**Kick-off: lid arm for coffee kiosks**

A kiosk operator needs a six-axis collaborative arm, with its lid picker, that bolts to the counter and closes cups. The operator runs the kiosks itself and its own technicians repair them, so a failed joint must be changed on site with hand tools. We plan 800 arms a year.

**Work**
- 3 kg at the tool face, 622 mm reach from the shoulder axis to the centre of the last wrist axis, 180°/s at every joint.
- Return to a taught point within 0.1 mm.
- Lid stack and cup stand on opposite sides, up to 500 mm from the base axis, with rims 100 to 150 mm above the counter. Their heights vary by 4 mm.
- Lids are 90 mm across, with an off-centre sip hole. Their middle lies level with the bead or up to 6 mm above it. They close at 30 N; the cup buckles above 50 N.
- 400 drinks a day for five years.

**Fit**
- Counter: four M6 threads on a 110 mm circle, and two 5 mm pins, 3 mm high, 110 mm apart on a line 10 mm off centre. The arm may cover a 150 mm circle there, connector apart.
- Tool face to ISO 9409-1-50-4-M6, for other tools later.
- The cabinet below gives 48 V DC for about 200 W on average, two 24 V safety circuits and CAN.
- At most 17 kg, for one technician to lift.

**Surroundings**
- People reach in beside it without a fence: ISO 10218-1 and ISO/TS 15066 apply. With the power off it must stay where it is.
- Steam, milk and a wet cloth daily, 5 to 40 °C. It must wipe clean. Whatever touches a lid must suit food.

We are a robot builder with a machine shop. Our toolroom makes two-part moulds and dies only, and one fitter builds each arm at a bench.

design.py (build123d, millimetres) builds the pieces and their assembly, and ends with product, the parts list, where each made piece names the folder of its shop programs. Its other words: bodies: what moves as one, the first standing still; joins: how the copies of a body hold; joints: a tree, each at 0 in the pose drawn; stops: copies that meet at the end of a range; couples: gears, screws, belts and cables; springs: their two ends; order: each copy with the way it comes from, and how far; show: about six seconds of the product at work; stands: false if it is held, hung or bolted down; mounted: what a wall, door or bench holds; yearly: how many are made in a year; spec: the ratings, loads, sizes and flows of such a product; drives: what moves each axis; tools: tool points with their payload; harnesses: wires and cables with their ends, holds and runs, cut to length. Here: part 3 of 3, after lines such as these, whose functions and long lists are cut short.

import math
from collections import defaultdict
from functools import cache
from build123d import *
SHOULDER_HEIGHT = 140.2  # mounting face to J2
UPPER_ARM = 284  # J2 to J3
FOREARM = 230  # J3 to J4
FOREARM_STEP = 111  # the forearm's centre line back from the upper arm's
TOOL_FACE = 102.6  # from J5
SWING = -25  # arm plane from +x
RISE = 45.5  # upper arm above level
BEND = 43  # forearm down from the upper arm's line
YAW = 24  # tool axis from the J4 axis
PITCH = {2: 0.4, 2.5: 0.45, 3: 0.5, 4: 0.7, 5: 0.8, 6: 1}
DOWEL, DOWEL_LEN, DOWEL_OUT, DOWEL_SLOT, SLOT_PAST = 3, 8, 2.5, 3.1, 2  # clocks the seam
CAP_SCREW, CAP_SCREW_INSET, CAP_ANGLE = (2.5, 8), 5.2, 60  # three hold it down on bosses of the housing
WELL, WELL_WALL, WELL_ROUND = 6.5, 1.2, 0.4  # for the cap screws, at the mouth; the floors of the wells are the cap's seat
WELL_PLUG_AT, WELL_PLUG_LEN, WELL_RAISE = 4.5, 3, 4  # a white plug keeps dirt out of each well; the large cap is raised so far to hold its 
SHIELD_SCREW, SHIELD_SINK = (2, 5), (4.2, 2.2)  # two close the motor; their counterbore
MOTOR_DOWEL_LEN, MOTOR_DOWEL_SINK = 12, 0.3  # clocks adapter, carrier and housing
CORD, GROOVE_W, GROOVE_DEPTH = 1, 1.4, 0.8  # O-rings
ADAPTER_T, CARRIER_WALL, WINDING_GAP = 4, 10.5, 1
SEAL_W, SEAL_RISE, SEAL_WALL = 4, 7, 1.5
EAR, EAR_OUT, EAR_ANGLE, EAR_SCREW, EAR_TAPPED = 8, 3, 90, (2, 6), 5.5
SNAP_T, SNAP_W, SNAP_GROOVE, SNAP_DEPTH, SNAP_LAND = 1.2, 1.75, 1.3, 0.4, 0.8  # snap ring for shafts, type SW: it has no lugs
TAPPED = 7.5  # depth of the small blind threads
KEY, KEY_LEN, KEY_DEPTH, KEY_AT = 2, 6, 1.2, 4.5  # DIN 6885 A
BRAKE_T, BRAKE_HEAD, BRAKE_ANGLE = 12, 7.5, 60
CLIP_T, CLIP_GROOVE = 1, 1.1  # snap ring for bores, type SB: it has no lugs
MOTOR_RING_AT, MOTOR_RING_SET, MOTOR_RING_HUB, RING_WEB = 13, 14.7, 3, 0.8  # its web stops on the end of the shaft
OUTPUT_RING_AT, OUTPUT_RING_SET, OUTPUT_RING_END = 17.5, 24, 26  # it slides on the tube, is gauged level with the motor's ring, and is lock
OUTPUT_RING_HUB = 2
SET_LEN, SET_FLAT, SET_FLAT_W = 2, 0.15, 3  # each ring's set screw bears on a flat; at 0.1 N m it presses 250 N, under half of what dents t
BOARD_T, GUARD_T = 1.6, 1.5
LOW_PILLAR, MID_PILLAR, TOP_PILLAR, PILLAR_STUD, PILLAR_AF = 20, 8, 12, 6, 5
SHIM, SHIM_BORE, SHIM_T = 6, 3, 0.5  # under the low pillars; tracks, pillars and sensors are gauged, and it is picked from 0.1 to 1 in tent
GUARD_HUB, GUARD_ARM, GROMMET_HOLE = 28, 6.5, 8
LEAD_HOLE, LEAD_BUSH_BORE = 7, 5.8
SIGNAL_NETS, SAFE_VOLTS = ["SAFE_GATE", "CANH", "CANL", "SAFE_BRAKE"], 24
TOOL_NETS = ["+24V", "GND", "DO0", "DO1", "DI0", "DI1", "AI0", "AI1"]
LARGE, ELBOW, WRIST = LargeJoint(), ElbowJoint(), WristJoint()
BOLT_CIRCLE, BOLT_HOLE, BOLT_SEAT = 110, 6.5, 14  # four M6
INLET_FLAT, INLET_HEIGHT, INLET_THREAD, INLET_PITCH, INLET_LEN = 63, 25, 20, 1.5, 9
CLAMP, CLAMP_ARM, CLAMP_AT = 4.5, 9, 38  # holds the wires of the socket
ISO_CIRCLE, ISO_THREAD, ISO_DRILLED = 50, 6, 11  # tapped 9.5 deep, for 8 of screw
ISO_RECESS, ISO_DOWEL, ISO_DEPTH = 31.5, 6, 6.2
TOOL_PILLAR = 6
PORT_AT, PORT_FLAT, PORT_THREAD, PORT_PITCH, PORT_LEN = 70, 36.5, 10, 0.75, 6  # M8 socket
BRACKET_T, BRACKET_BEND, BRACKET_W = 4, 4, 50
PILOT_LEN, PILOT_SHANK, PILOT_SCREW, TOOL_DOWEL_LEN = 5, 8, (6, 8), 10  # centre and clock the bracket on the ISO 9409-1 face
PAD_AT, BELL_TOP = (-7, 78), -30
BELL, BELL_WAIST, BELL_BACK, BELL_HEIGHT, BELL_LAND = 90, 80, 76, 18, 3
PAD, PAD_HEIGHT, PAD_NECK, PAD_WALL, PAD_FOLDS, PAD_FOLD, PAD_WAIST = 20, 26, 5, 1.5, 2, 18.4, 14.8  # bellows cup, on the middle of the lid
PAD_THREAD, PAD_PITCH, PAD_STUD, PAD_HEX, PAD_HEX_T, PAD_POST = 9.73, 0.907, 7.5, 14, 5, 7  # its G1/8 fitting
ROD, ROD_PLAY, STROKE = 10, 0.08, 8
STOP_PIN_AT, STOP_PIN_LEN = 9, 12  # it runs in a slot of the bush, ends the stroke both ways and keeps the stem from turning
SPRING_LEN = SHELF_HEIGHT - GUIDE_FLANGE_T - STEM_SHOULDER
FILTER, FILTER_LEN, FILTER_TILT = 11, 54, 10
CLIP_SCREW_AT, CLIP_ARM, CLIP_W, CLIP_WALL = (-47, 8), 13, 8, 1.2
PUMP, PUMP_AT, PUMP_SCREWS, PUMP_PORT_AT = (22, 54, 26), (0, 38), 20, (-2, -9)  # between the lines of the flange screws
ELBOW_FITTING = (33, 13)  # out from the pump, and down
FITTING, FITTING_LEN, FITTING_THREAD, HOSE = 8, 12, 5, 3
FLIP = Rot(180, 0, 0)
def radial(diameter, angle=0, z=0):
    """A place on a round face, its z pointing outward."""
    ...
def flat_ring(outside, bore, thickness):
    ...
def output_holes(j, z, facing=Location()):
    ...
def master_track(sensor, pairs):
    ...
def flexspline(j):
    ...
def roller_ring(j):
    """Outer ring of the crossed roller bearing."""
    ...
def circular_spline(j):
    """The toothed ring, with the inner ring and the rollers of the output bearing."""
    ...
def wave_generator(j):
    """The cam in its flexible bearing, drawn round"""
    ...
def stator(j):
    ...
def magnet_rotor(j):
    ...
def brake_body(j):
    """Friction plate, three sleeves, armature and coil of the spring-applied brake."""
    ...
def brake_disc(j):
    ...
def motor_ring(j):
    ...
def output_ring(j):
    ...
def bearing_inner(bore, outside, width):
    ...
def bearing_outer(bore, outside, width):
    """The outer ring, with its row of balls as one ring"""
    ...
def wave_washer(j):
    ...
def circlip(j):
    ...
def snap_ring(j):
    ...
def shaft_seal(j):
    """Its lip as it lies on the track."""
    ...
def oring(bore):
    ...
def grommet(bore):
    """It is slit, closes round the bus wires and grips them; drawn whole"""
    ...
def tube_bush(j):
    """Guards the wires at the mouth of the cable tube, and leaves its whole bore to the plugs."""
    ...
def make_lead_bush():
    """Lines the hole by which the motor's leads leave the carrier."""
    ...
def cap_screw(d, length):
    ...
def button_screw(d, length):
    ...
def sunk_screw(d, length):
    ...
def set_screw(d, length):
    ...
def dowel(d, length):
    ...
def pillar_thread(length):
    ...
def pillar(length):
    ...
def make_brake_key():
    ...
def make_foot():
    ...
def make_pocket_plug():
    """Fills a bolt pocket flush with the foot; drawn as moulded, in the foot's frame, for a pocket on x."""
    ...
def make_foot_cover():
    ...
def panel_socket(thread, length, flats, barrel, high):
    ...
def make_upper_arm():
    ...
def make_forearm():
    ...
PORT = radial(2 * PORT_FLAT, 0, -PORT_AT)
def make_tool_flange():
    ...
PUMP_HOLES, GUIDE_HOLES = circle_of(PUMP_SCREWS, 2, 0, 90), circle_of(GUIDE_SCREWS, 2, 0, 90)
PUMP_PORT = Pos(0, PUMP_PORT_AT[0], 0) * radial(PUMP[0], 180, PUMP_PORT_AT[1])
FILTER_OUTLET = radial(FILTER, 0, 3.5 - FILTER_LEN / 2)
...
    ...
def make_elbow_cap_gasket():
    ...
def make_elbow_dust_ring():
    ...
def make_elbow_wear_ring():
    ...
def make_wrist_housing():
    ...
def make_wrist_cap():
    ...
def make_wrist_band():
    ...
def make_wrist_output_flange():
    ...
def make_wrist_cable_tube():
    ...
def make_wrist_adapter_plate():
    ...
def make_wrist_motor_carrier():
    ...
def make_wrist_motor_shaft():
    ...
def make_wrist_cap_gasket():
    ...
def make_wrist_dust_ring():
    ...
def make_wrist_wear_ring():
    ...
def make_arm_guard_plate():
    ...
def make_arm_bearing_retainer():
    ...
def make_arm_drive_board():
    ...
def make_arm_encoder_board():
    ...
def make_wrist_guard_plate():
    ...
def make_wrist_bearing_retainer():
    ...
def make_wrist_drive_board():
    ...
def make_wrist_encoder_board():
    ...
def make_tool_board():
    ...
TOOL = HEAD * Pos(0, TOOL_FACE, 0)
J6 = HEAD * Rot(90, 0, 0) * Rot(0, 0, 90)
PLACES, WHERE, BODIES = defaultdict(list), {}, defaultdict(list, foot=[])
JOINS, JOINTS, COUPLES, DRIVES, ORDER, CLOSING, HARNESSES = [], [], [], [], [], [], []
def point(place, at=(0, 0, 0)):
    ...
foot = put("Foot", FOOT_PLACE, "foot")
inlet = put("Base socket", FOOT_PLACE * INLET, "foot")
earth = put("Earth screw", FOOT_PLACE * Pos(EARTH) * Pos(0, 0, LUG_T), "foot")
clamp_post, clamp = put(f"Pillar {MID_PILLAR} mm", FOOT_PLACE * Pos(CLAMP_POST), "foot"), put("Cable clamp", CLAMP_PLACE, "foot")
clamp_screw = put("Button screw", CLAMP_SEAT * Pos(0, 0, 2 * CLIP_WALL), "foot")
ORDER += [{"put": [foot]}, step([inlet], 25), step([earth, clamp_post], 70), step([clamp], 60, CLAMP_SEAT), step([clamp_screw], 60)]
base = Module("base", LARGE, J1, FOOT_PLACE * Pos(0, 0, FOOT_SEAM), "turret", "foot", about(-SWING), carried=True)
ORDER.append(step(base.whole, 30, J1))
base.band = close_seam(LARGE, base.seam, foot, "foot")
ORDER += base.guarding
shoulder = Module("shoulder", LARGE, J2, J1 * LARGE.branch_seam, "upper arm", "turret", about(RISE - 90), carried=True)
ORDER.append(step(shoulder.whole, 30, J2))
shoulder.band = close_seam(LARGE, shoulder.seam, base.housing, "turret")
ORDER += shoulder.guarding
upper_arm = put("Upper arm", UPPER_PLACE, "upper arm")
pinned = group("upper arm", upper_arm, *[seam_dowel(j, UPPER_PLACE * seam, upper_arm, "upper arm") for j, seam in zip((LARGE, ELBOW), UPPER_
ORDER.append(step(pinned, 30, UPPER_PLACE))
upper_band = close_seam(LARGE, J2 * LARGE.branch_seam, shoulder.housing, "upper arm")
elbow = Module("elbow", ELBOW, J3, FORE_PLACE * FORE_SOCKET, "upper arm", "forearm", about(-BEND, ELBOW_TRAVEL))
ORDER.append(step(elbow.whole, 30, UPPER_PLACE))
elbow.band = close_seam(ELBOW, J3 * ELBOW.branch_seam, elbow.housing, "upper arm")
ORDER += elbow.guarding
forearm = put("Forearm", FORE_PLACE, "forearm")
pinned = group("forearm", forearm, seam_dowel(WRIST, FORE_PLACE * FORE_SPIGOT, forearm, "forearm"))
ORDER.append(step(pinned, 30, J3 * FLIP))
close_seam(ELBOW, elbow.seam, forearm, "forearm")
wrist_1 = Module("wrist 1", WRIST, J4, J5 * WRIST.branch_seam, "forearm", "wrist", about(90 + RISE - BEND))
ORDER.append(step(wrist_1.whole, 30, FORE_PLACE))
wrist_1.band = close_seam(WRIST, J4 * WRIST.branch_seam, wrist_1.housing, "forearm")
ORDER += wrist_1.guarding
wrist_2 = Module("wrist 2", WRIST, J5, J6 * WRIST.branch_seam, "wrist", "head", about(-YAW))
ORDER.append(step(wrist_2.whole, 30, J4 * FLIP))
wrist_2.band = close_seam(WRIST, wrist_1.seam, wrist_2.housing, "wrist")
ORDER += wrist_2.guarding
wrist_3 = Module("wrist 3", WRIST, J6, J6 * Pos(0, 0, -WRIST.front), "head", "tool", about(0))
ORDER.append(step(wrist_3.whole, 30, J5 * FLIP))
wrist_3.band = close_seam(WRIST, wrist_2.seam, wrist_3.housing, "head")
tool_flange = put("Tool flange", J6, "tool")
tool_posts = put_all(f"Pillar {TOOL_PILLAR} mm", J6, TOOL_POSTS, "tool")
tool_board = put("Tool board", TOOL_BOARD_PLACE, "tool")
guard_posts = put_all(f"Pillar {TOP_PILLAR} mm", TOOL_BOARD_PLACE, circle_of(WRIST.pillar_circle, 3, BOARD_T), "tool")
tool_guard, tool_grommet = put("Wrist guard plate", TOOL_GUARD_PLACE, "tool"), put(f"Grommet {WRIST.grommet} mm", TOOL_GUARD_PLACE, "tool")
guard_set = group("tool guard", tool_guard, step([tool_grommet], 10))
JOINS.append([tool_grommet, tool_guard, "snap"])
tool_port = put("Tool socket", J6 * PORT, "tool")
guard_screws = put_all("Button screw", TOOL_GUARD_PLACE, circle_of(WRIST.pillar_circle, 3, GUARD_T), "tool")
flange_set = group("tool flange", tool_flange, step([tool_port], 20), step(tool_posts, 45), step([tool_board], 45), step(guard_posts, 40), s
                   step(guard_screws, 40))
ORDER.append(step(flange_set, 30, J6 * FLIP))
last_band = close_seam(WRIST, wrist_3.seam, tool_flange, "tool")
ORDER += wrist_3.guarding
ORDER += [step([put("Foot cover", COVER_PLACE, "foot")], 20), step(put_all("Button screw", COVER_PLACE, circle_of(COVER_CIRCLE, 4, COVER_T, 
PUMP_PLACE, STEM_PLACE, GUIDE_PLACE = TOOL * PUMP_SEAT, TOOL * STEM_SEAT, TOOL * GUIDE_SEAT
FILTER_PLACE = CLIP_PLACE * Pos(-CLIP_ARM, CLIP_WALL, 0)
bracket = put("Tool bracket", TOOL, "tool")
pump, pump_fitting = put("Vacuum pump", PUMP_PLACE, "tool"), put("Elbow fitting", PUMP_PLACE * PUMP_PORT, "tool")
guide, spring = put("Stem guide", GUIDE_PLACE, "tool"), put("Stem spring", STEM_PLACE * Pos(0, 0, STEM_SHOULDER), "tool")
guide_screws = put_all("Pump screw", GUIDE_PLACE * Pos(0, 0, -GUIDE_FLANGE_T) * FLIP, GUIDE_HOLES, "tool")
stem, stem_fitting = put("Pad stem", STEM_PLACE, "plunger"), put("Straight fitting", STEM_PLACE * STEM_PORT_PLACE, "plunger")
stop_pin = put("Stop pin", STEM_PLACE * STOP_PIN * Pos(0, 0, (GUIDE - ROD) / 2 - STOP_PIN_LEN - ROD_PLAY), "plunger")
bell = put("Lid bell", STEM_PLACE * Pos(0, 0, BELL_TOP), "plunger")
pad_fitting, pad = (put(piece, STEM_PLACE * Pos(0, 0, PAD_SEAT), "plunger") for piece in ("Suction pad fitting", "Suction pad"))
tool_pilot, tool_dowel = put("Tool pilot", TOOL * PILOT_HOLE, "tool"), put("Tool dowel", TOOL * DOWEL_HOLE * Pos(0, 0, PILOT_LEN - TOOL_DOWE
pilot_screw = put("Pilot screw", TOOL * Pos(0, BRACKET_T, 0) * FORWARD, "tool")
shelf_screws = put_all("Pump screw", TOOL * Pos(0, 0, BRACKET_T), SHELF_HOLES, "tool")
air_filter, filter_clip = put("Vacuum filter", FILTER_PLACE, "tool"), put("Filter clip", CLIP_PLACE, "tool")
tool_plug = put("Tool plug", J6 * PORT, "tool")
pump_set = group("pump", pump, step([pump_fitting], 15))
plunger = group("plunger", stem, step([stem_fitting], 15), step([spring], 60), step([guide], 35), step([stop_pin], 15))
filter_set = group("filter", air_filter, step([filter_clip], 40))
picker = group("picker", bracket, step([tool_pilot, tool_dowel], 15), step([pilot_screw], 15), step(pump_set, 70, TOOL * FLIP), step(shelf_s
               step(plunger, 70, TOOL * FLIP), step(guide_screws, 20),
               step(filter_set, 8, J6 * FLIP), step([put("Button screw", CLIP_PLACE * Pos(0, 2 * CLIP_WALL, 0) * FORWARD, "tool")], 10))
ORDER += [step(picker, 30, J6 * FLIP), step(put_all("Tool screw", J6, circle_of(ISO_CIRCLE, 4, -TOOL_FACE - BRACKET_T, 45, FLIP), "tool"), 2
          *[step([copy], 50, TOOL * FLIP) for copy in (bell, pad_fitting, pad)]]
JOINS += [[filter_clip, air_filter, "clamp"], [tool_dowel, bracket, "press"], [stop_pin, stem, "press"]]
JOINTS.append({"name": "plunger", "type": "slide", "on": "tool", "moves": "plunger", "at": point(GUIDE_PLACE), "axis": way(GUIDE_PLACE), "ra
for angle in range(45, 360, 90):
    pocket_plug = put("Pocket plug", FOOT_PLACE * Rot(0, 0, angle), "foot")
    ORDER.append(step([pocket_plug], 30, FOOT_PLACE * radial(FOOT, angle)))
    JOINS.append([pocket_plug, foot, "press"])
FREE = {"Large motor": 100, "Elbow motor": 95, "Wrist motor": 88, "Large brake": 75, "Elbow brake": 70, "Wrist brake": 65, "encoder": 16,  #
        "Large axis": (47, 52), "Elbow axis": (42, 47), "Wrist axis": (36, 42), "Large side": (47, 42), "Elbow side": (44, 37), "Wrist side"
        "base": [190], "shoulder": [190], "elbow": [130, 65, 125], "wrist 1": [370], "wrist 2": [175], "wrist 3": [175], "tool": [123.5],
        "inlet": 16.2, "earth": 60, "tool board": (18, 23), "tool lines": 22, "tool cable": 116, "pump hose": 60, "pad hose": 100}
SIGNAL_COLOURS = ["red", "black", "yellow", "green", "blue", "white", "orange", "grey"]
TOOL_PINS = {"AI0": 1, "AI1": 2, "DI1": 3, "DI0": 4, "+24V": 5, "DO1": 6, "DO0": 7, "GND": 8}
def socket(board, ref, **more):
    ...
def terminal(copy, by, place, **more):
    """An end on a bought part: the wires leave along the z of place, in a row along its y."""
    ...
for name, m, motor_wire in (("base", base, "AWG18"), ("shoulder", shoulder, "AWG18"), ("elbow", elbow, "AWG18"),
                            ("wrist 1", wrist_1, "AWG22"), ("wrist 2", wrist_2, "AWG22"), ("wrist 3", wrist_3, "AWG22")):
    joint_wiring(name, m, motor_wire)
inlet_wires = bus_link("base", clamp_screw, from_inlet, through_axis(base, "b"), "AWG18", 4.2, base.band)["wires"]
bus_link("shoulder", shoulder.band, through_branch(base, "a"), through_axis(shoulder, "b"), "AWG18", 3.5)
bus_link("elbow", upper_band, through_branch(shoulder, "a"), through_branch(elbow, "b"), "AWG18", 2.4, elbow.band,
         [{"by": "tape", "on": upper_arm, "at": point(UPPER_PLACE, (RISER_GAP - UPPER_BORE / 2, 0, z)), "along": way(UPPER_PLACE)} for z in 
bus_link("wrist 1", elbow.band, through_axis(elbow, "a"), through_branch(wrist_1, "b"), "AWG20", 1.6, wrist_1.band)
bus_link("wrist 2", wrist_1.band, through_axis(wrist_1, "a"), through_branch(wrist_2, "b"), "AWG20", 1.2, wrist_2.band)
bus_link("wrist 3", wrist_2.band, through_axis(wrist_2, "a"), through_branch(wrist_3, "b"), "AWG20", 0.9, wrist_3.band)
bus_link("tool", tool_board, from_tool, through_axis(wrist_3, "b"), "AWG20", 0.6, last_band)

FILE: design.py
HARNESSES += [
    {"name": "tool lines", "after": tool_board, "runs": [["a", FREE["tool lines"], "b"]],
     "ends": {"a": socket(tool_board, "J2", fitted_in_place=True), "b": terminal(tool_port, "lead", J6 * PORT * Pos(0, 0, -PORT_LEN) * FLIP, pitch=1)},
     "wires": [[net, f"a.{pin}", f"b.{TOOL_PINS[net]}", f"AWG26 PTFE {colour}", 1 if pin < 3 else 0.3] for pin, (net, colour) in enumerate(zip(TOOL_NETS, SIGNAL_COLOURS), 1)]},
    {"name": "tool cable", "runs": [["a", FREE["tool cable"], point(TOOL, (BRACKET_W / 2 + 10, PUMP_AT[1] - 10, PORT_FLAT + PLUG_HIGH)), "b"]],
     "ends": {"a": terminal(tool_port, "M8 8", J6 * PORT * radial(2 * PLUG_REACH, 0, PLUG_HIGH), drawn=tool_plug),
              "b": terminal(pump, "lead", PUMP_PLACE * Rot(0, 0, 180) * PUMP_PORT)},
     "cables": [{"kind": "5x0.14 cable", "d": 4, "from": "a", "to": "b",
                 "cores": [[net, str(TOOL_PINS[net]), str(pin), colour, amps] for pin, (net, colour, amps) in
                           enumerate((("+24V", "grey", 0.3), ("DO0", "blue", 0.2), ("DO1", "pink", 0.1), ("DI0", "yellow", 0.01), ("GND", "red", 0.02)), 1)]}]}]
for name, a, b in (("pump hose", terminal(pump_fitting, "fitting", WHERE[pump_fitting] * radial(2 * ELBOW_FITTING[1], 0, ELBOW_FITTING[0])),
                    terminal(air_filter, "fitting", FILTER_PLACE * FILTER_OUTLET)),
                   ("pad hose", terminal(air_filter, "fitting", FILTER_PLACE * Pos(0, 0, FILTER_LEN / 2)),
                    terminal(stem_fitting, "fitting", WHERE[stem_fitting] * Pos(0, 0, FITTING_LEN)))):
    HARNESSES.append({"name": name, "ends": {"a": a, "b": b}, "runs": [["a", FREE[name], "b"]], "cables": [{"kind": "white PU hose 3x2", "d": HOSE, "from": "a", "to": "b"}]})


# ---------------------------------------------------------------- List of pieces

def made(name, material, finish, threads=()):
    entry = {"folder": name.lower().replace(" ", "_"), "material": material, "finish": finish}
    return {name: {**entry, "threads": threads} if threads else entry}


def bought(name, what, material, finish, grams, **more):
    return {name: {"bought": what, "material": material, "finish": finish, "grams": grams, **more}}


def thread(d, place, depth, male=False, pitch=None):
    """From a place, down its z."""
    return {"male": male, "d": d, "pitch": pitch or PITCH[d], "from": point(place), "to": point(place, (0, 0, -depth))}


def joint_pieces(j, frame_size, motor_torque, gear_grams, motor_grams):
    size = j.name
    reducer = f"strain wave reducer, hat type {frame_size} with crossed roller bearing, 100 to 1, {j.rated} N m"
    motor = f"frameless torque motor {j.motor} x {j.stack}, bore {j.rotor_bore}, {motor_torque} N m, {j.torque_constant} N m/A, 48 V, with 10k thermistor"
    return {**made(f"{size} housing", "aluminium A356", WHITE), **made(f"{size} cap", "PC-ABS", "white plastic"),
            **made(f"{size} cap gasket", "foam", "white foam"), **made(f"{size} band", "rubber NBR", "black rubber"),
            **made(f"{size} output flange", "aluminium 7075-T6", "anodised aluminium"), **made(f"{size} cable tube", "aluminium 7075-T6", "anodised aluminium"),
            **made(f"{size} adapter plate", "aluminium 6061-T6", "aluminium"), **made(f"{size} motor carrier", "aluminium 6061-T6", "aluminium"),
            **made(f"{size} motor shaft", "alloy steel 42CrMo4", "blackened steel"), **made(f"{size} dust ring", "rubber NBR", "white rubber"),
            **made(f"{size} wear ring", "stainless steel 304", "stainless steel"),
            **bought(f"{size} flexspline", reducer, "alloy steel", "bright steel", gear_grams[0]),
            **bought(f"{size} crossed roller ring", reducer, "bearing steel", "grey steel", gear_grams[1]),
            **bought(f"{size} circular spline", reducer, "bearing steel", "grey steel", gear_grams[2],
                     threads=[thread(3, place, TAPPED) for place in output_holes(j, j.spline_face, FLIP)]),
            **bought(f"{size} wave generator", reducer, "bearing steel", "bright steel", gear_grams[3]),
            **bought(f"{size} stator", motor, "laminated silicon steel and copper", "copper", motor_grams[0]),
            **bought(f"{size} magnet rotor", motor, "steel ring with neodymium magnets", "nickel", motor_grams[1]),
            f"{size} brim O-ring": {"bought": f"ORING {j.brim_oring}x{CORD}"}, f"{size} output O-ring": {"bought": f"ORING {j.spline_oring}x{CORD}"}}


def brake_pieces(j, torque, grams):
    """It holds about one and a half times the joint's rated torque."""
    brake = f"spring-applied brake {torque} N m, {SAFE_VOLTS} V {j.brake_watts} W, bore {j.shaft_tail}, {j.brake} x {BRAKE_T}"
    return {**bought(j.brake_piece, brake, "mild steel S235", "zinc steel", grams[0]),
            **bought(f"{j.brake_piece} disc", brake, "steel hub, disc with linings", "black linings", grams[1])}


def ring_name(outside, bore, sensor, pairs):
    return f"axial magnetic encoder ring {outside}, bore {bore}, nonius, {pairs} pole pairs on {master_track(sensor, pairs):.1f} for {sensor}"

def family_pieces(j, bearings, ring_grams, washer_grams, snap_grams):
    family, seal = j.family, j.front_bearing[0]
    pieces = {}
    for use, (bore, outside, width), (number, grams) in zip(("front", "rear", "tube"), (j.front_bearing, j.rear_bearing, j.steady), bearings):
        for ring, share in (("inner", 0.3), ("outer", 0.7)):
            pieces |= bought(f"{family} {use} bearing {ring} ring", f"thin section ball bearing {number}-2RS, {bore} x {outside} x {width}",
                             "bearing steel", "bright steel", round(grams * share, 1))
    return {**pieces, **made(f"{family} guard plate", "aluminium 5052-H32", "aluminium"), **made(f"{family} bearing retainer", "aluminium 7075-T6", "aluminium"),
            **made(f"{family} drive board", "FR4", "green"), **made(f"{family} encoder board", "FR4", "green"),
            **bought(f"{family} motor encoder ring", ring_name(j.motor_ring, j.shaft_tail, *j.motor_scale), "mild steel S235", "blackened steel", ring_grams[0],
                     threads=[thread(2, radial(j.shaft_tail + 2 * MOTOR_RING_HUB, 0, MOTOR_RING_SET), MOTOR_RING_HUB)]),
            **bought(f"{family} output encoder ring", ring_name(j.output_ring, j.tube, *j.output_scale), "mild steel S235", "blackened steel", ring_grams[1],
                     threads=[thread(2, radial(j.tube + 2 * OUTPUT_RING_HUB, 0, OUTPUT_RING_SET), OUTPUT_RING_HUB)]),
            **bought(f"{family} wave washer", "wave spring washer {} x {} x {}, ".format(*j.washer) + f"free height {j.washer_free}, {j.preload} N at {j.washer_high}",
                     "spring steel", "bright steel", washer_grams, flexible=True),
            **bought(f"{family} snap ring", f"external circlip without lugs, snap ring SW {j.rear_bearing[0]}, {SNAP_W} x {SNAP_T}", "spring steel", "blackened steel",
                     snap_grams, flexible=True),
            **bought(f"{family} circlip", f"internal circlip without lugs, snap ring SB {j.steady[1]}, {j.clip_width} x {CLIP_T}", "spring steel", "blackened steel", 0.6, flexible=True),
            **bought(f"{family} shaft seal", f"rotary shaft seal {seal} x {seal + SEAL_RISE} x {SEAL_W}, type G, nbr", "rubber NBR", "black rubber", 2.5),
            **bought(f"{family} tube bush", f"rubber cable bush, push-on, for the end of a {j.tube} mm tube", "rubber NBR", "black rubber", 0.3),
            f"{family} reducer screw": {"bought": f"ISO4762 M3x{j.gear_screw_len}"}, f"{family} cam screw": {"bought": f"ISO4762 M{j.cam_screw}x8"}}


def pillar_piece(length):
    return bought(f"Pillar {length} mm", f"male-female hexagon standoff M3 x {length} + {PILLAR_STUD}, {PILLAR_AF} across flats, aluminium", "aluminium", "aluminium",
                  round(0.06 * length, 1), threads=[thread(3, Pos(0, 0, 0), PILLAR_STUD, male=True), thread(3, Pos(0, 0, length), pillar_thread(length))])


def grommet_piece(bore):
    return bought(f"Grommet {bore} mm", f"split rubber grommet {GROMMET_HOLE} x {bore}, {GUARD_T} mm panel", "rubber NBR", "black rubber", 0.3)


WHITE = "white paint"
BELLOWS = f"bellows suction cup {PAD} mm, {PAD_FOLDS}.5 folds, silicone, G1/8 male, 11 N"
PIECES = {
    **joint_pieces(LARGE, 20, 1, (70, 280, 380, 80), (230, 92)),
    **joint_pieces(ELBOW, 17, 0.5, (55, 220, 255, 45), (138, 54)),
    **joint_pieces(WRIST, 14, 0.25, (48, 163, 166, 36), (83, 32)),
    **family_pieces(LARGE, ((6806, 26), (6805, 22), (6702, 3.5)), (30, 13), 1.6, 1.3),
    **family_pieces(WRIST, ((6804, 18), (6804, 18), (6700, 2)), (22, 10), 0.7, 1),
    **brake_pieces(LARGE, 0.8, (110, 18)), **brake_pieces(ELBOW, 0.5, (110, 18)), **brake_pieces(WRIST, 0.15, (70, 12)),
    **pillar_piece(TOOL_PILLAR), **pillar_piece(MID_PILLAR), **pillar_piece(TOP_PILLAR), **pillar_piece(LOW_PILLAR),
    **grommet_piece(LARGE.grommet), **grommet_piece(WRIST.grommet),
    **bought("Encoder shim", f"shim ring {SHIM_BORE} x {SHIM} x {SHIM_T}, steel, DIN 988", "steel", "bright steel", 0.1),
    **bought("Well plug", f"silicone blanking plug {WELL} x {WELL_PLUG_LEN}, white", "silicone", "white rubber", 0.1),
    **bought("Lead bush", f"rubber sleeve grommet for a {LEAD_HOLE} mm hole, {CARRIER_WALL} long", "silicone", "black rubber", 0.2),
    **made("Foot", "aluminium 6061-T6", WHITE), **made("Foot cover", "aluminium 5052-H32", "aluminium"),
    **made("Pocket plug", "silicone rubber", "white rubber"),
    **made("Upper arm", "aluminium A356", WHITE), **made("Forearm", "aluminium A356", WHITE),
    **made("Tool flange", "aluminium 6061-T6", "anodised aluminium"), **made("Tool board", "FR4", "green"),
    **made("Tool bracket", "aluminium 5052-H32", WHITE), **made("Pad stem", "aluminium 6061-T6", "anodised aluminium"),
    **made("Tool pilot", "aluminium 6061-T6", "aluminium"), **made("Lid bell", "acetal (POM)", "white plastic"),
    **made("Stem guide", "acetal (POM)", "white plastic"), **made("Stem spring", "stainless steel 304", "stainless steel"),
    **bought("Base socket", "circular connector M17, 7 pins, panel socket, 630 V, 14 A", "brass", "nickel", 45,
             threads=[thread(INLET_THREAD, Pos(0, 0, 0), INLET_LEN, True, INLET_PITCH)]),
    **bought("Tool socket", "circular connector M8 A, 8 pins, panel socket, 30 V, 1.5 A", "brass", "nickel", 6,
             threads=[thread(PORT_THREAD, Pos(0, 0, 0), PORT_LEN, True, PORT_PITCH), thread(8, Pos(0, 0, PORT_HIGH), PORT_HIGH / 2, pitch=1)]),
    **bought("Tool plug", "circular connector M8 A, 8 pins, angled plug", "TPU", "black plastic", 8, threads=[thread(8, Pos(0, 0, PORT_HIGH), PORT_HIGH / 2, True, 1)]),
    **bought("Vacuum pump", "diaphragm vacuum pump 24 V 4 W with vent valve and vacuum switch, -50 kPa", "PA6-GF30", "white plastic", 60,
             threads=[thread(FITTING_THREAD, PUMP_PORT, TAPPED), *[thread(3, hole, TAPPED) for hole in PUMP_HOLES]]),
    **bought("Suction pad", BELLOWS, "silicone rubber", "translucent white", 1.9, flexible=True),
    **bought("Suction pad fitting", BELLOWS, "brass", "nickel", 11.6, threads=[thread(PAD_THREAD, Pos(0, 0, PAD_STUD), PAD_STUD, True, PAD_PITCH)]),
    **bought("Elbow fitting", "push-in elbow M5, extended, 3 mm tube, swivelling", "brass", "nickel", 14, threads=[thread(FITTING_THREAD, Pos(0, 0, 0), 4, True)]),
    **bought("Straight fitting", "push-in pneumatic fitting M5, 3 mm tube, straight", "brass", "nickel", 3, threads=[thread(FITTING_THREAD, Pos(0, 0, 0), 4, True)]),
    **bought("Vacuum filter", "in-line vacuum filter for 3 mm tube", "PC", "#3a3c44 plastic", 5),
    **bought("Filter clip", f"nylon P-clip {FILTER} mm", "PA6", "white plastic", 0.6),
    **bought("Cable clamp", f"nylon P-clip {CLAMP} mm", "PA6", "white plastic", 0.4),
    "Seam dowel": {"bought": f"ISO2338 {DOWEL}x{DOWEL_LEN}"}, "Motor dowel": {"bought": f"ISO2338 {DOWEL}x{MOTOR_DOWEL_LEN}"},
    "Tool dowel": {"bought": f"ISO2338 {ISO_DOWEL}x{TOOL_DOWEL_LEN}", "finish": "stainless steel"}, "Stop pin": {"bought": f"ISO2338 {DOWEL}x{STOP_PIN_LEN}", "finish": "stainless steel"},
    "Brake key": {"bought": f"parallel key DIN 6885 A {KEY} x {KEY} x {KEY_LEN}", "material": "steel C45", "finish": "steel", "grams": 0.2},
    # Named by size alone: the screws of the drives are grade 12.9, and pillars and screws have a locking patch, but the earth and cap screws go in dry
    "Seam screw M4": {"bought": "ISO10642 M4x10"}, "Seam screw M3": {"bought": "ISO10642 M3x8"},
    "Output screw": {"bought": "ISO4762 M3x8"}, "Brake screw": {"bought": "ISO4762 M2.5x12"}, "Shield screw": {"bought": "ISO4762 M{}x{}".format(*SHIELD_SCREW)},
    "Encoder set screw": {"bought": f"ISO4026 M2x{SET_LEN}"}, "Earth screw": {"bought": "ISO4762 M4x8"}, "Retainer screw": {"bought": "ISO10642 M{}x{}".format(*EAR_SCREW)},
    "Cap screw": {"bought": "ISO7380 M{}x{}".format(*CAP_SCREW), "finish": WHITE}, "Button screw": {"bought": "ISO7380 M3x6", "finish": "stainless steel"},
    "Pump screw": {"bought": "ISO7380 M3x10", "finish": "stainless steel"}, "Tool screw": {"bought": "ISO7380 M6x12", "finish": "stainless steel"},
    "Pilot screw": {"bought": "ISO7380 M{}x{}".format(*PILOT_SCREW), "finish": "stainless steel"},
}


def copies(name, piece):
    return [place * piece for place in PLACES[name]]


if __name__ == "__main__":
    assembly = Compound(children=[
        *copies("Large housing", make_large_housing()),  # Large housing
        *copies("Large cap", make_large_cap()),  # Large cap
        *copies("Large band", make_large_band()),  # Large band
        *copies("Large output flange", make_large_output_flange()),  # Large output flange
        *copies("Large cable tube", make_large_cable_tube()),  # Large cable tube
        *copies("Large adapter plate", make_large_adapter_plate()),  # Large adapter plate
        *copies("Large motor carrier", make_large_motor_carrier()),  # Large motor carrier
        *copies("Large motor shaft", make_large_motor_shaft()),  # Large motor shaft
        *copies("Large flexspline", flexspline(LARGE)),  # Large flexspline
        *copies("Large crossed roller ring", roller_ring(LARGE)),  # Large crossed roller ring
        *copies("Large circular spline", circular_spline(LARGE)),  # Large circular spline
        *copies("Large wave generator", wave_generator(LARGE)),  # Large wave generator
        *copies("Large stator", stator(LARGE)),  # Large stator
        *copies("Large magnet rotor", magnet_rotor(LARGE)),  # Large magnet rotor
        *copies("Large cap gasket", make_large_cap_gasket()),  # Large cap gasket
        *copies("Large dust ring", make_large_dust_ring()),  # Large dust ring
        *copies("Large wear ring", make_large_wear_ring()),  # Large wear ring
        *copies("Large brim O-ring", oring(LARGE.brim_oring)),  # Large brim O-ring
        *copies("Large output O-ring", oring(LARGE.spline_oring)),  # Large output O-ring
        *copies("Elbow housing", make_elbow_housing()),  # Elbow housing
        *copies("Elbow cap", make_elbow_cap()),  # Elbow cap
        *copies("Elbow band", make_elbow_band()),  # Elbow band
        *copies("Elbow output flange", make_elbow_output_flange()),  # Elbow output flange
        *copies("Elbow cable tube", make_elbow_cable_tube()),  # Elbow cable tube
        *copies("Elbow adapter plate", make_elbow_adapter_plate()),  # Elbow adapter plate
        *copies("Elbow motor carrier", make_elbow_motor_carrier()),  # Elbow motor carrier
        *copies("Elbow motor shaft", make_elbow_motor_shaft()),  # Elbow motor shaft
        *copies("Elbow flexspline", flexspline(ELBOW)),  # Elbow flexspline
        *copies("Elbow crossed roller ring", roller_ring(ELBOW)),  # Elbow crossed roller ring
        *copies("Elbow circular spline", circular_spline(ELBOW)),  # Elbow circular spline
        *copies("Elbow wave generator", wave_generator(ELBOW)),  # Elbow wave generator
        *copies("Elbow stator", stator(ELBOW)),  # Elbow stator
        *copies("Elbow magnet rotor", magnet_rotor(ELBOW)),  # Elbow magnet rotor
        *copies("Elbow cap gasket", make_elbow_cap_gasket()),  # Elbow cap gasket
        *copies("Elbow dust ring", make_elbow_dust_ring()),  # Elbow dust ring
        *copies("Elbow wear ring", make_elbow_wear_ring()),  # Elbow wear ring
        *copies("Elbow brim O-ring", oring(ELBOW.brim_oring)),  # Elbow brim O-ring
        *copies("Elbow output O-ring", oring(ELBOW.spline_oring)),  # Elbow output O-ring
        *copies("Elbow brake", brake_body(ELBOW)),  # Elbow brake
        *copies("Elbow brake disc", brake_disc(ELBOW)),  # Elbow brake disc
        *copies("Wrist housing", make_wrist_housing()),  # Wrist housing
        *copies("Wrist cap", make_wrist_cap()),  # Wrist cap
        *copies("Wrist band", make_wrist_band()),  # Wrist band
        *copies("Wrist output flange", make_wrist_output_flange()),  # Wrist output flange
        *copies("Wrist cable tube", make_wrist_cable_tube()),  # Wrist cable tube
        *copies("Wrist adapter plate", make_wrist_adapter_plate()),  # Wrist adapter plate
        *copies("Wrist motor carrier", make_wrist_motor_carrier()),  # Wrist motor carrier
        *copies("Wrist motor shaft", make_wrist_motor_shaft()),  # Wrist motor shaft
        *copies("Wrist flexspline", flexspline(WRIST)),  # Wrist flexspline
        *copies("Wrist crossed roller ring", roller_ring(WRIST)),  # Wrist crossed roller ring
        *copies("Wrist circular spline", circular_spline(WRIST)),  # Wrist circular spline
        *copies("Wrist wave generator", wave_generator(WRIST)),  # Wrist wave generator
        *copies("Wrist stator", stator(WRIST)),  # Wrist stator
        *copies("Wrist magnet rotor", magnet_rotor(WRIST)),  # Wrist magnet rotor
        *copies("Wrist cap gasket", make_wrist_cap_gasket()),  # Wrist cap gasket
        *copies("Wrist dust ring", make_wrist_dust_ring()),  # Wrist dust ring
        *copies("Wrist wear ring", make_wrist_wear_ring()),  # Wrist wear ring
        *copies("Wrist brim O-ring", oring(WRIST.brim_oring)),  # Wrist brim O-ring
        *copies("Wrist output O-ring", oring(WRIST.spline_oring)),  # Wrist output O-ring
        *copies("Arm guard plate", make_arm_guard_plate()),  # Arm guard plate
        *copies("Arm bearing retainer", make_arm_bearing_retainer()),  # Arm bearing retainer
        *copies("Arm drive board", make_arm_drive_board()),  # Arm drive board
        *copies("Arm encoder board", make_arm_encoder_board()),  # Arm encoder board
        *copies("Arm front bearing inner ring", bearing_inner(*LARGE.front_bearing)),  # Arm front bearing inner ring
        *copies("Arm front bearing outer ring", bearing_outer(*LARGE.front_bearing)),  # Arm front bearing outer ring
        *copies("Arm rear bearing inner ring", bearing_inner(*LARGE.rear_bearing)),  # Arm rear bearing inner ring
        *copies("Arm rear bearing outer ring", bearing_outer(*LARGE.rear_bearing)),  # Arm rear bearing outer ring
        *copies("Arm tube bearing inner ring", bearing_inner(*LARGE.steady)),  # Arm tube bearing inner ring
        *copies("Arm tube bearing outer ring", bearing_outer(*LARGE.steady)),  # Arm tube bearing outer ring
        *copies("Arm brake", brake_body(LARGE)),  # Arm brake
        *copies("Arm brake disc", brake_disc(LARGE)),  # Arm brake disc
        *copies("Arm motor encoder ring", motor_ring(LARGE)),  # Arm motor encoder ring
        *copies("Arm output encoder ring", output_ring(LARGE)),  # Arm output encoder ring
        *copies("Arm wave washer", wave_washer(LARGE)),  # Arm wave washer
        *copies("Arm circlip", circlip(LARGE)),  # Arm circlip
        *copies("Arm snap ring", snap_ring(LARGE)),  # Arm snap ring
        *copies("Arm shaft seal", shaft_seal(LARGE)),  # Arm shaft seal
        *copies("Arm tube bush", tube_bush(LARGE)),  # Arm tube bush
        *copies("Arm reducer screw", cap_screw(3, LARGE.gear_screw_len)),  # Arm reducer screw
        *copies("Arm cam screw", cap_screw(LARGE.cam_screw, 8)),  # Arm cam screw
        *copies("Wrist guard plate", make_wrist_guard_plate()),  # Wrist guard plate
        *copies("Wrist bearing retainer", make_wrist_bearing_retainer()),  # Wrist bearing retainer
        *copies("Wrist drive board", make_wrist_drive_board()),  # Wrist drive board
        *copies("Wrist encoder board", make_wrist_encoder_board()),  # Wrist encoder board
        *copies("Wrist front bearing inner ring", bearing_inner(*WRIST.front_bearing)),  # Wrist front bearing inner ring
        *copies("Wrist front bearing outer ring", bearing_outer(*WRIST.front_bearing)),  # Wrist front bearing outer ring
        *copies("Wrist rear bearing inner ring", bearing_inner(*WRIST.rear_bearing)),  # Wrist rear bearing inner ring
        *copies("Wrist rear bearing outer ring", bearing_outer(*WRIST.rear_bearing)),  # Wrist rear bearing outer ring
        *copies("Wrist tube bearing inner ring", bearing_inner(*WRIST.steady)),  # Wrist tube bearing inner ring
        *copies("Wrist tube bearing outer ring", bearing_outer(*WRIST.steady)),  # Wrist tube bearing outer ring
        *copies("Wrist brake", brake_body(WRIST)),  # Wrist brake
        *copies("Wrist brake disc", brake_disc(WRIST)),  # Wrist brake disc
        *copies("Wrist motor encoder ring", motor_ring(WRIST)),  # Wrist motor encoder ring
        *copies("Wrist output encoder ring", output_ring(WRIST)),  # Wrist output encoder ring
        *copies("Wrist wave washer", wave_washer(WRIST)),  # Wrist wave washer
        *copies("Wrist circlip", circlip(WRIST)),  # Wrist circlip
        *copies("Wrist snap ring", snap_ring(WRIST)),  # Wrist snap ring
        *copies("Wrist shaft seal", shaft_seal(WRIST)),  # Wrist shaft seal
        *copies("Wrist tube bush", tube_bush(WRIST)),  # Wrist tube bush
        *copies("Wrist reducer screw", cap_screw(3, WRIST.gear_screw_len)),  # Wrist reducer screw
        *copies("Wrist cam screw", cap_screw(WRIST.cam_screw, 8)),  # Wrist cam screw
        *copies("Tool board", make_tool_board()),  # Tool board
        *copies("Lead bush", make_lead_bush()),  # Lead bush
        *copies("Well plug", dowel(WELL, WELL_PLUG_LEN)),  # Well plug
        *copies("Brake key", make_brake_key()),  # Brake key
        *copies("Foot", make_foot()),  # Foot
        *copies("Foot cover", make_foot_cover()),  # Foot cover
        *copies("Pocket plug", make_pocket_plug()),  # Pocket plug
        *copies("Upper arm", make_upper_arm()),  # Upper arm
        *copies("Forearm", make_forearm()),  # Forearm
        *copies("Tool flange", make_tool_flange()),  # Tool flange
        *copies("Tool bracket", make_tool_bracket()),  # Tool bracket
        *copies("Pad stem", make_pad_stem()),  # Pad stem
        *copies("Tool pilot", make_tool_pilot()),  # Tool pilot
        *copies("Lid bell", make_lid_bell()),  # Lid bell
        *copies("Stem guide", make_stem_guide()),  # Stem guide
        *copies("Stem spring", make_stem_spring()),  # Stem spring
        *copies("Suction pad", make_suction_pad()),  # Suction pad
        *copies("Suction pad fitting", make_pad_fitting()),  # Suction pad fitting
        *copies("Vacuum pump", make_vacuum_pump()),  # Vacuum pump
        *copies("Straight fitting", make_straight_fitting()),  # Straight fitting
        *copies("Elbow fitting", make_elbow_fitting()),  # Elbow fitting
        *copies("Vacuum filter", make_vacuum_filter()),  # Vacuum filter
        *copies("Tool plug", make_tool_plug()),  # Tool plug
        *copies("Grommet 3.5 mm", grommet(LARGE.grommet)),  # Grommet 3.5 mm
        *copies("Grommet 3 mm", grommet(WRIST.grommet)),  # Grommet 3 mm
        *copies("Filter clip", p_clip(FILTER, CLIP_ARM)),  # Filter clip
        *copies("Cable clamp", p_clip(CLAMP, CLAMP_ARM)),  # Cable clamp
        *copies("Base socket", panel_socket(INLET_THREAD, INLET_LEN, 24, 17, 20)),  # Base socket
        *copies("Tool socket", panel_socket(PORT_THREAD, PORT_LEN, 12, 10, PORT_HIGH)),  # Tool socket
        *copies("Pillar 6 mm", pillar(TOOL_PILLAR)),  # Pillar 6 mm
        *copies("Pillar 8 mm", pillar(MID_PILLAR)),  # Pillar 8 mm
        *copies("Pillar 12 mm", pillar(TOP_PILLAR)),  # Pillar 12 mm
        *copies("Pillar 20 mm", pillar(LOW_PILLAR)),  # Pillar 20 mm
        *copies("Encoder shim", flat_ring(SHIM, SHIM_BORE, SHIM_T)),  # Encoder shim
        *copies("Seam dowel", dowel(DOWEL, DOWEL_LEN)),  # Seam dowel
        *copies("Motor dowel", dowel(DOWEL, MOTOR_DOWEL_LEN)),  # Motor dowel
        *copies("Tool dowel", dowel(ISO_DOWEL, TOOL_DOWEL_LEN)),  # Tool dowel
        *copies("Stop pin", dowel(DOWEL, STOP_PIN_LEN)),  # Stop pin
        *copies("Seam screw M4", sunk_screw(4, 10)),  # Seam screw M4
        *copies("Seam screw M3", sunk_screw(3, 8)),  # Seam screw M3
        *copies("Output screw", cap_screw(3, 8)),  # Output screw
        *copies("Brake screw", cap_screw(2.5, 12)),  # Brake screw
        *copies("Shield screw", cap_screw(*SHIELD_SCREW)),  # Shield screw
        *copies("Encoder set screw", set_screw(2, SET_LEN)),  # Encoder set screw
        *copies("Earth screw", cap_screw(4, 8)),  # Earth screw
        *copies("Retainer screw", sunk_screw(*EAR_SCREW)),  # Retainer screw
        *copies("Cap screw", button_screw(*CAP_SCREW)),  # Cap screw
        *copies("Button screw", button_screw(3, 6)),  # Button screw
        *copies("Pump screw", button_screw(3, 10)),  # Pump screw
        *copies("Tool screw", button_screw(6, 12)),  # Tool screw
        *copies("Pilot screw", button_screw(*PILOT_SCREW)),  # Pilot screw
    ])


# Stations of the kiosk: the middle of the lid's rim, with y along the tool axis
LID_STACK = Pos(390, 300, 110) * Rot(0, 0, -10)
CUP = Pos(-330, -330, 135) * Rot(0, 0, 120)


def place_lid(seconds, station, lift, tilt=0):
    """Wrist 1 keeps J5 plumb."""
    edge = Pos(BELL / 2, 0, 0)
    rim = station * Pos(0, 0, lift) * edge * Rot(0, tilt, 0) * edge.inverse()
    x, y, z = point(rim, (-PAD_AT[0], -PAD_AT[1] - TOOL_FACE, BELL_HEIGHT - BELL_TOP))
    wrist_step = WRIST.front + WRIST.branch
    aside = LARGE.front + LARGE.branch - FOREARM_STEP + wrist_step
    out, up = math.sqrt(x ** 2 + y ** 2 - aside ** 2), z + wrist_step - SHOULDER_HEIGHT
    bend = math.acos((out ** 2 + up ** 2 - UPPER_ARM ** 2 - FOREARM ** 2) / (2 * UPPER_ARM * FOREARM))
    rise = math.atan2(up, out) + math.atan2(FOREARM * math.sin(bend), UPPER_ARM + FOREARM * math.cos(bend))
    swing, lean, fold = math.degrees(math.atan2(y, x) - math.atan2(aside, out)), RISE - math.degrees(rise), math.degrees(bend) - BEND
    yaw = (station.orientation.Z - swing + 180) % 360 - 180
    angles = {"base": swing - SWING, "shoulder": lean, "elbow": fold, "wrist 1": lean + fold, "wrist 2": yaw - YAW, "wrist 3": -tilt, "plunger": max(0, -lift)}
    return {"move": {joint: round(angle, 2) for joint, angle in angles.items()}, "seconds": seconds}


product = {
    "name": "Six-axis collaborative arm for a coffee kiosk",
    "yearly": 800,
    "pieces": PIECES,
    "bodies": BODIES,
    "joins": JOINS,
    "joints": JOINTS,
    "stops": [{"joint": "plunger", "at": end, "between": [stop_pin, guide]} for end in (0, STROKE)],
    "springs": [{"copy": spring, "from": ["plunger", point(WHERE[spring])], "to": ["tool", point(WHERE[spring], (0, 0, SPRING_LEN))]}],
    "couples": COUPLES,
    "drives": DRIVES,
    "tools": [{"on": tool_flange, "at": point(TOOL), "payload_kg": 3}],
    "harnesses": HARNESSES,
    "order": ORDER,
    "stands": False,
    "mounted": [foot],
    "show": [place_lid(0.9, LID_STACK, 50),  # over the lid dispenser
             place_lid(0.5, LID_STACK, 0),  # down on a lid
             place_lid(0.5, LID_STACK, 70),  # lift it
             place_lid(1.8, CUP, 45, 15),  # round to the cup at the hatch, the lid tilted
             place_lid(0.5, CUP, 3, 15),  # hook its low edge over the rim
             place_lid(0.5, CUP, 0),  # level it about that edge
             place_lid(0.3, CUP, -5),  # press it shut, through the spring
             place_lid(0.2, CUP, 0),
             place_lid(0.4, CUP, 60),  # let go
             {"move": {drive["joint"]: 0 for drive in DRIVES}, "seconds": 1.4}],
    "spec": {"grams": 15200, "volts": 48, "watts": 200,
             "mates": [[tool_flange, f"PCD {ISO_CIRCLE}"], [foot, f"PCD {BOLT_CIRCLE}"]],
             "flows": [{"of": "air", "bar": -0.5, "in": point(WHERE[pad]), "out": point(WHERE[pump_fitting], (0, 0, -2)), "bore": 1.5}]},
}
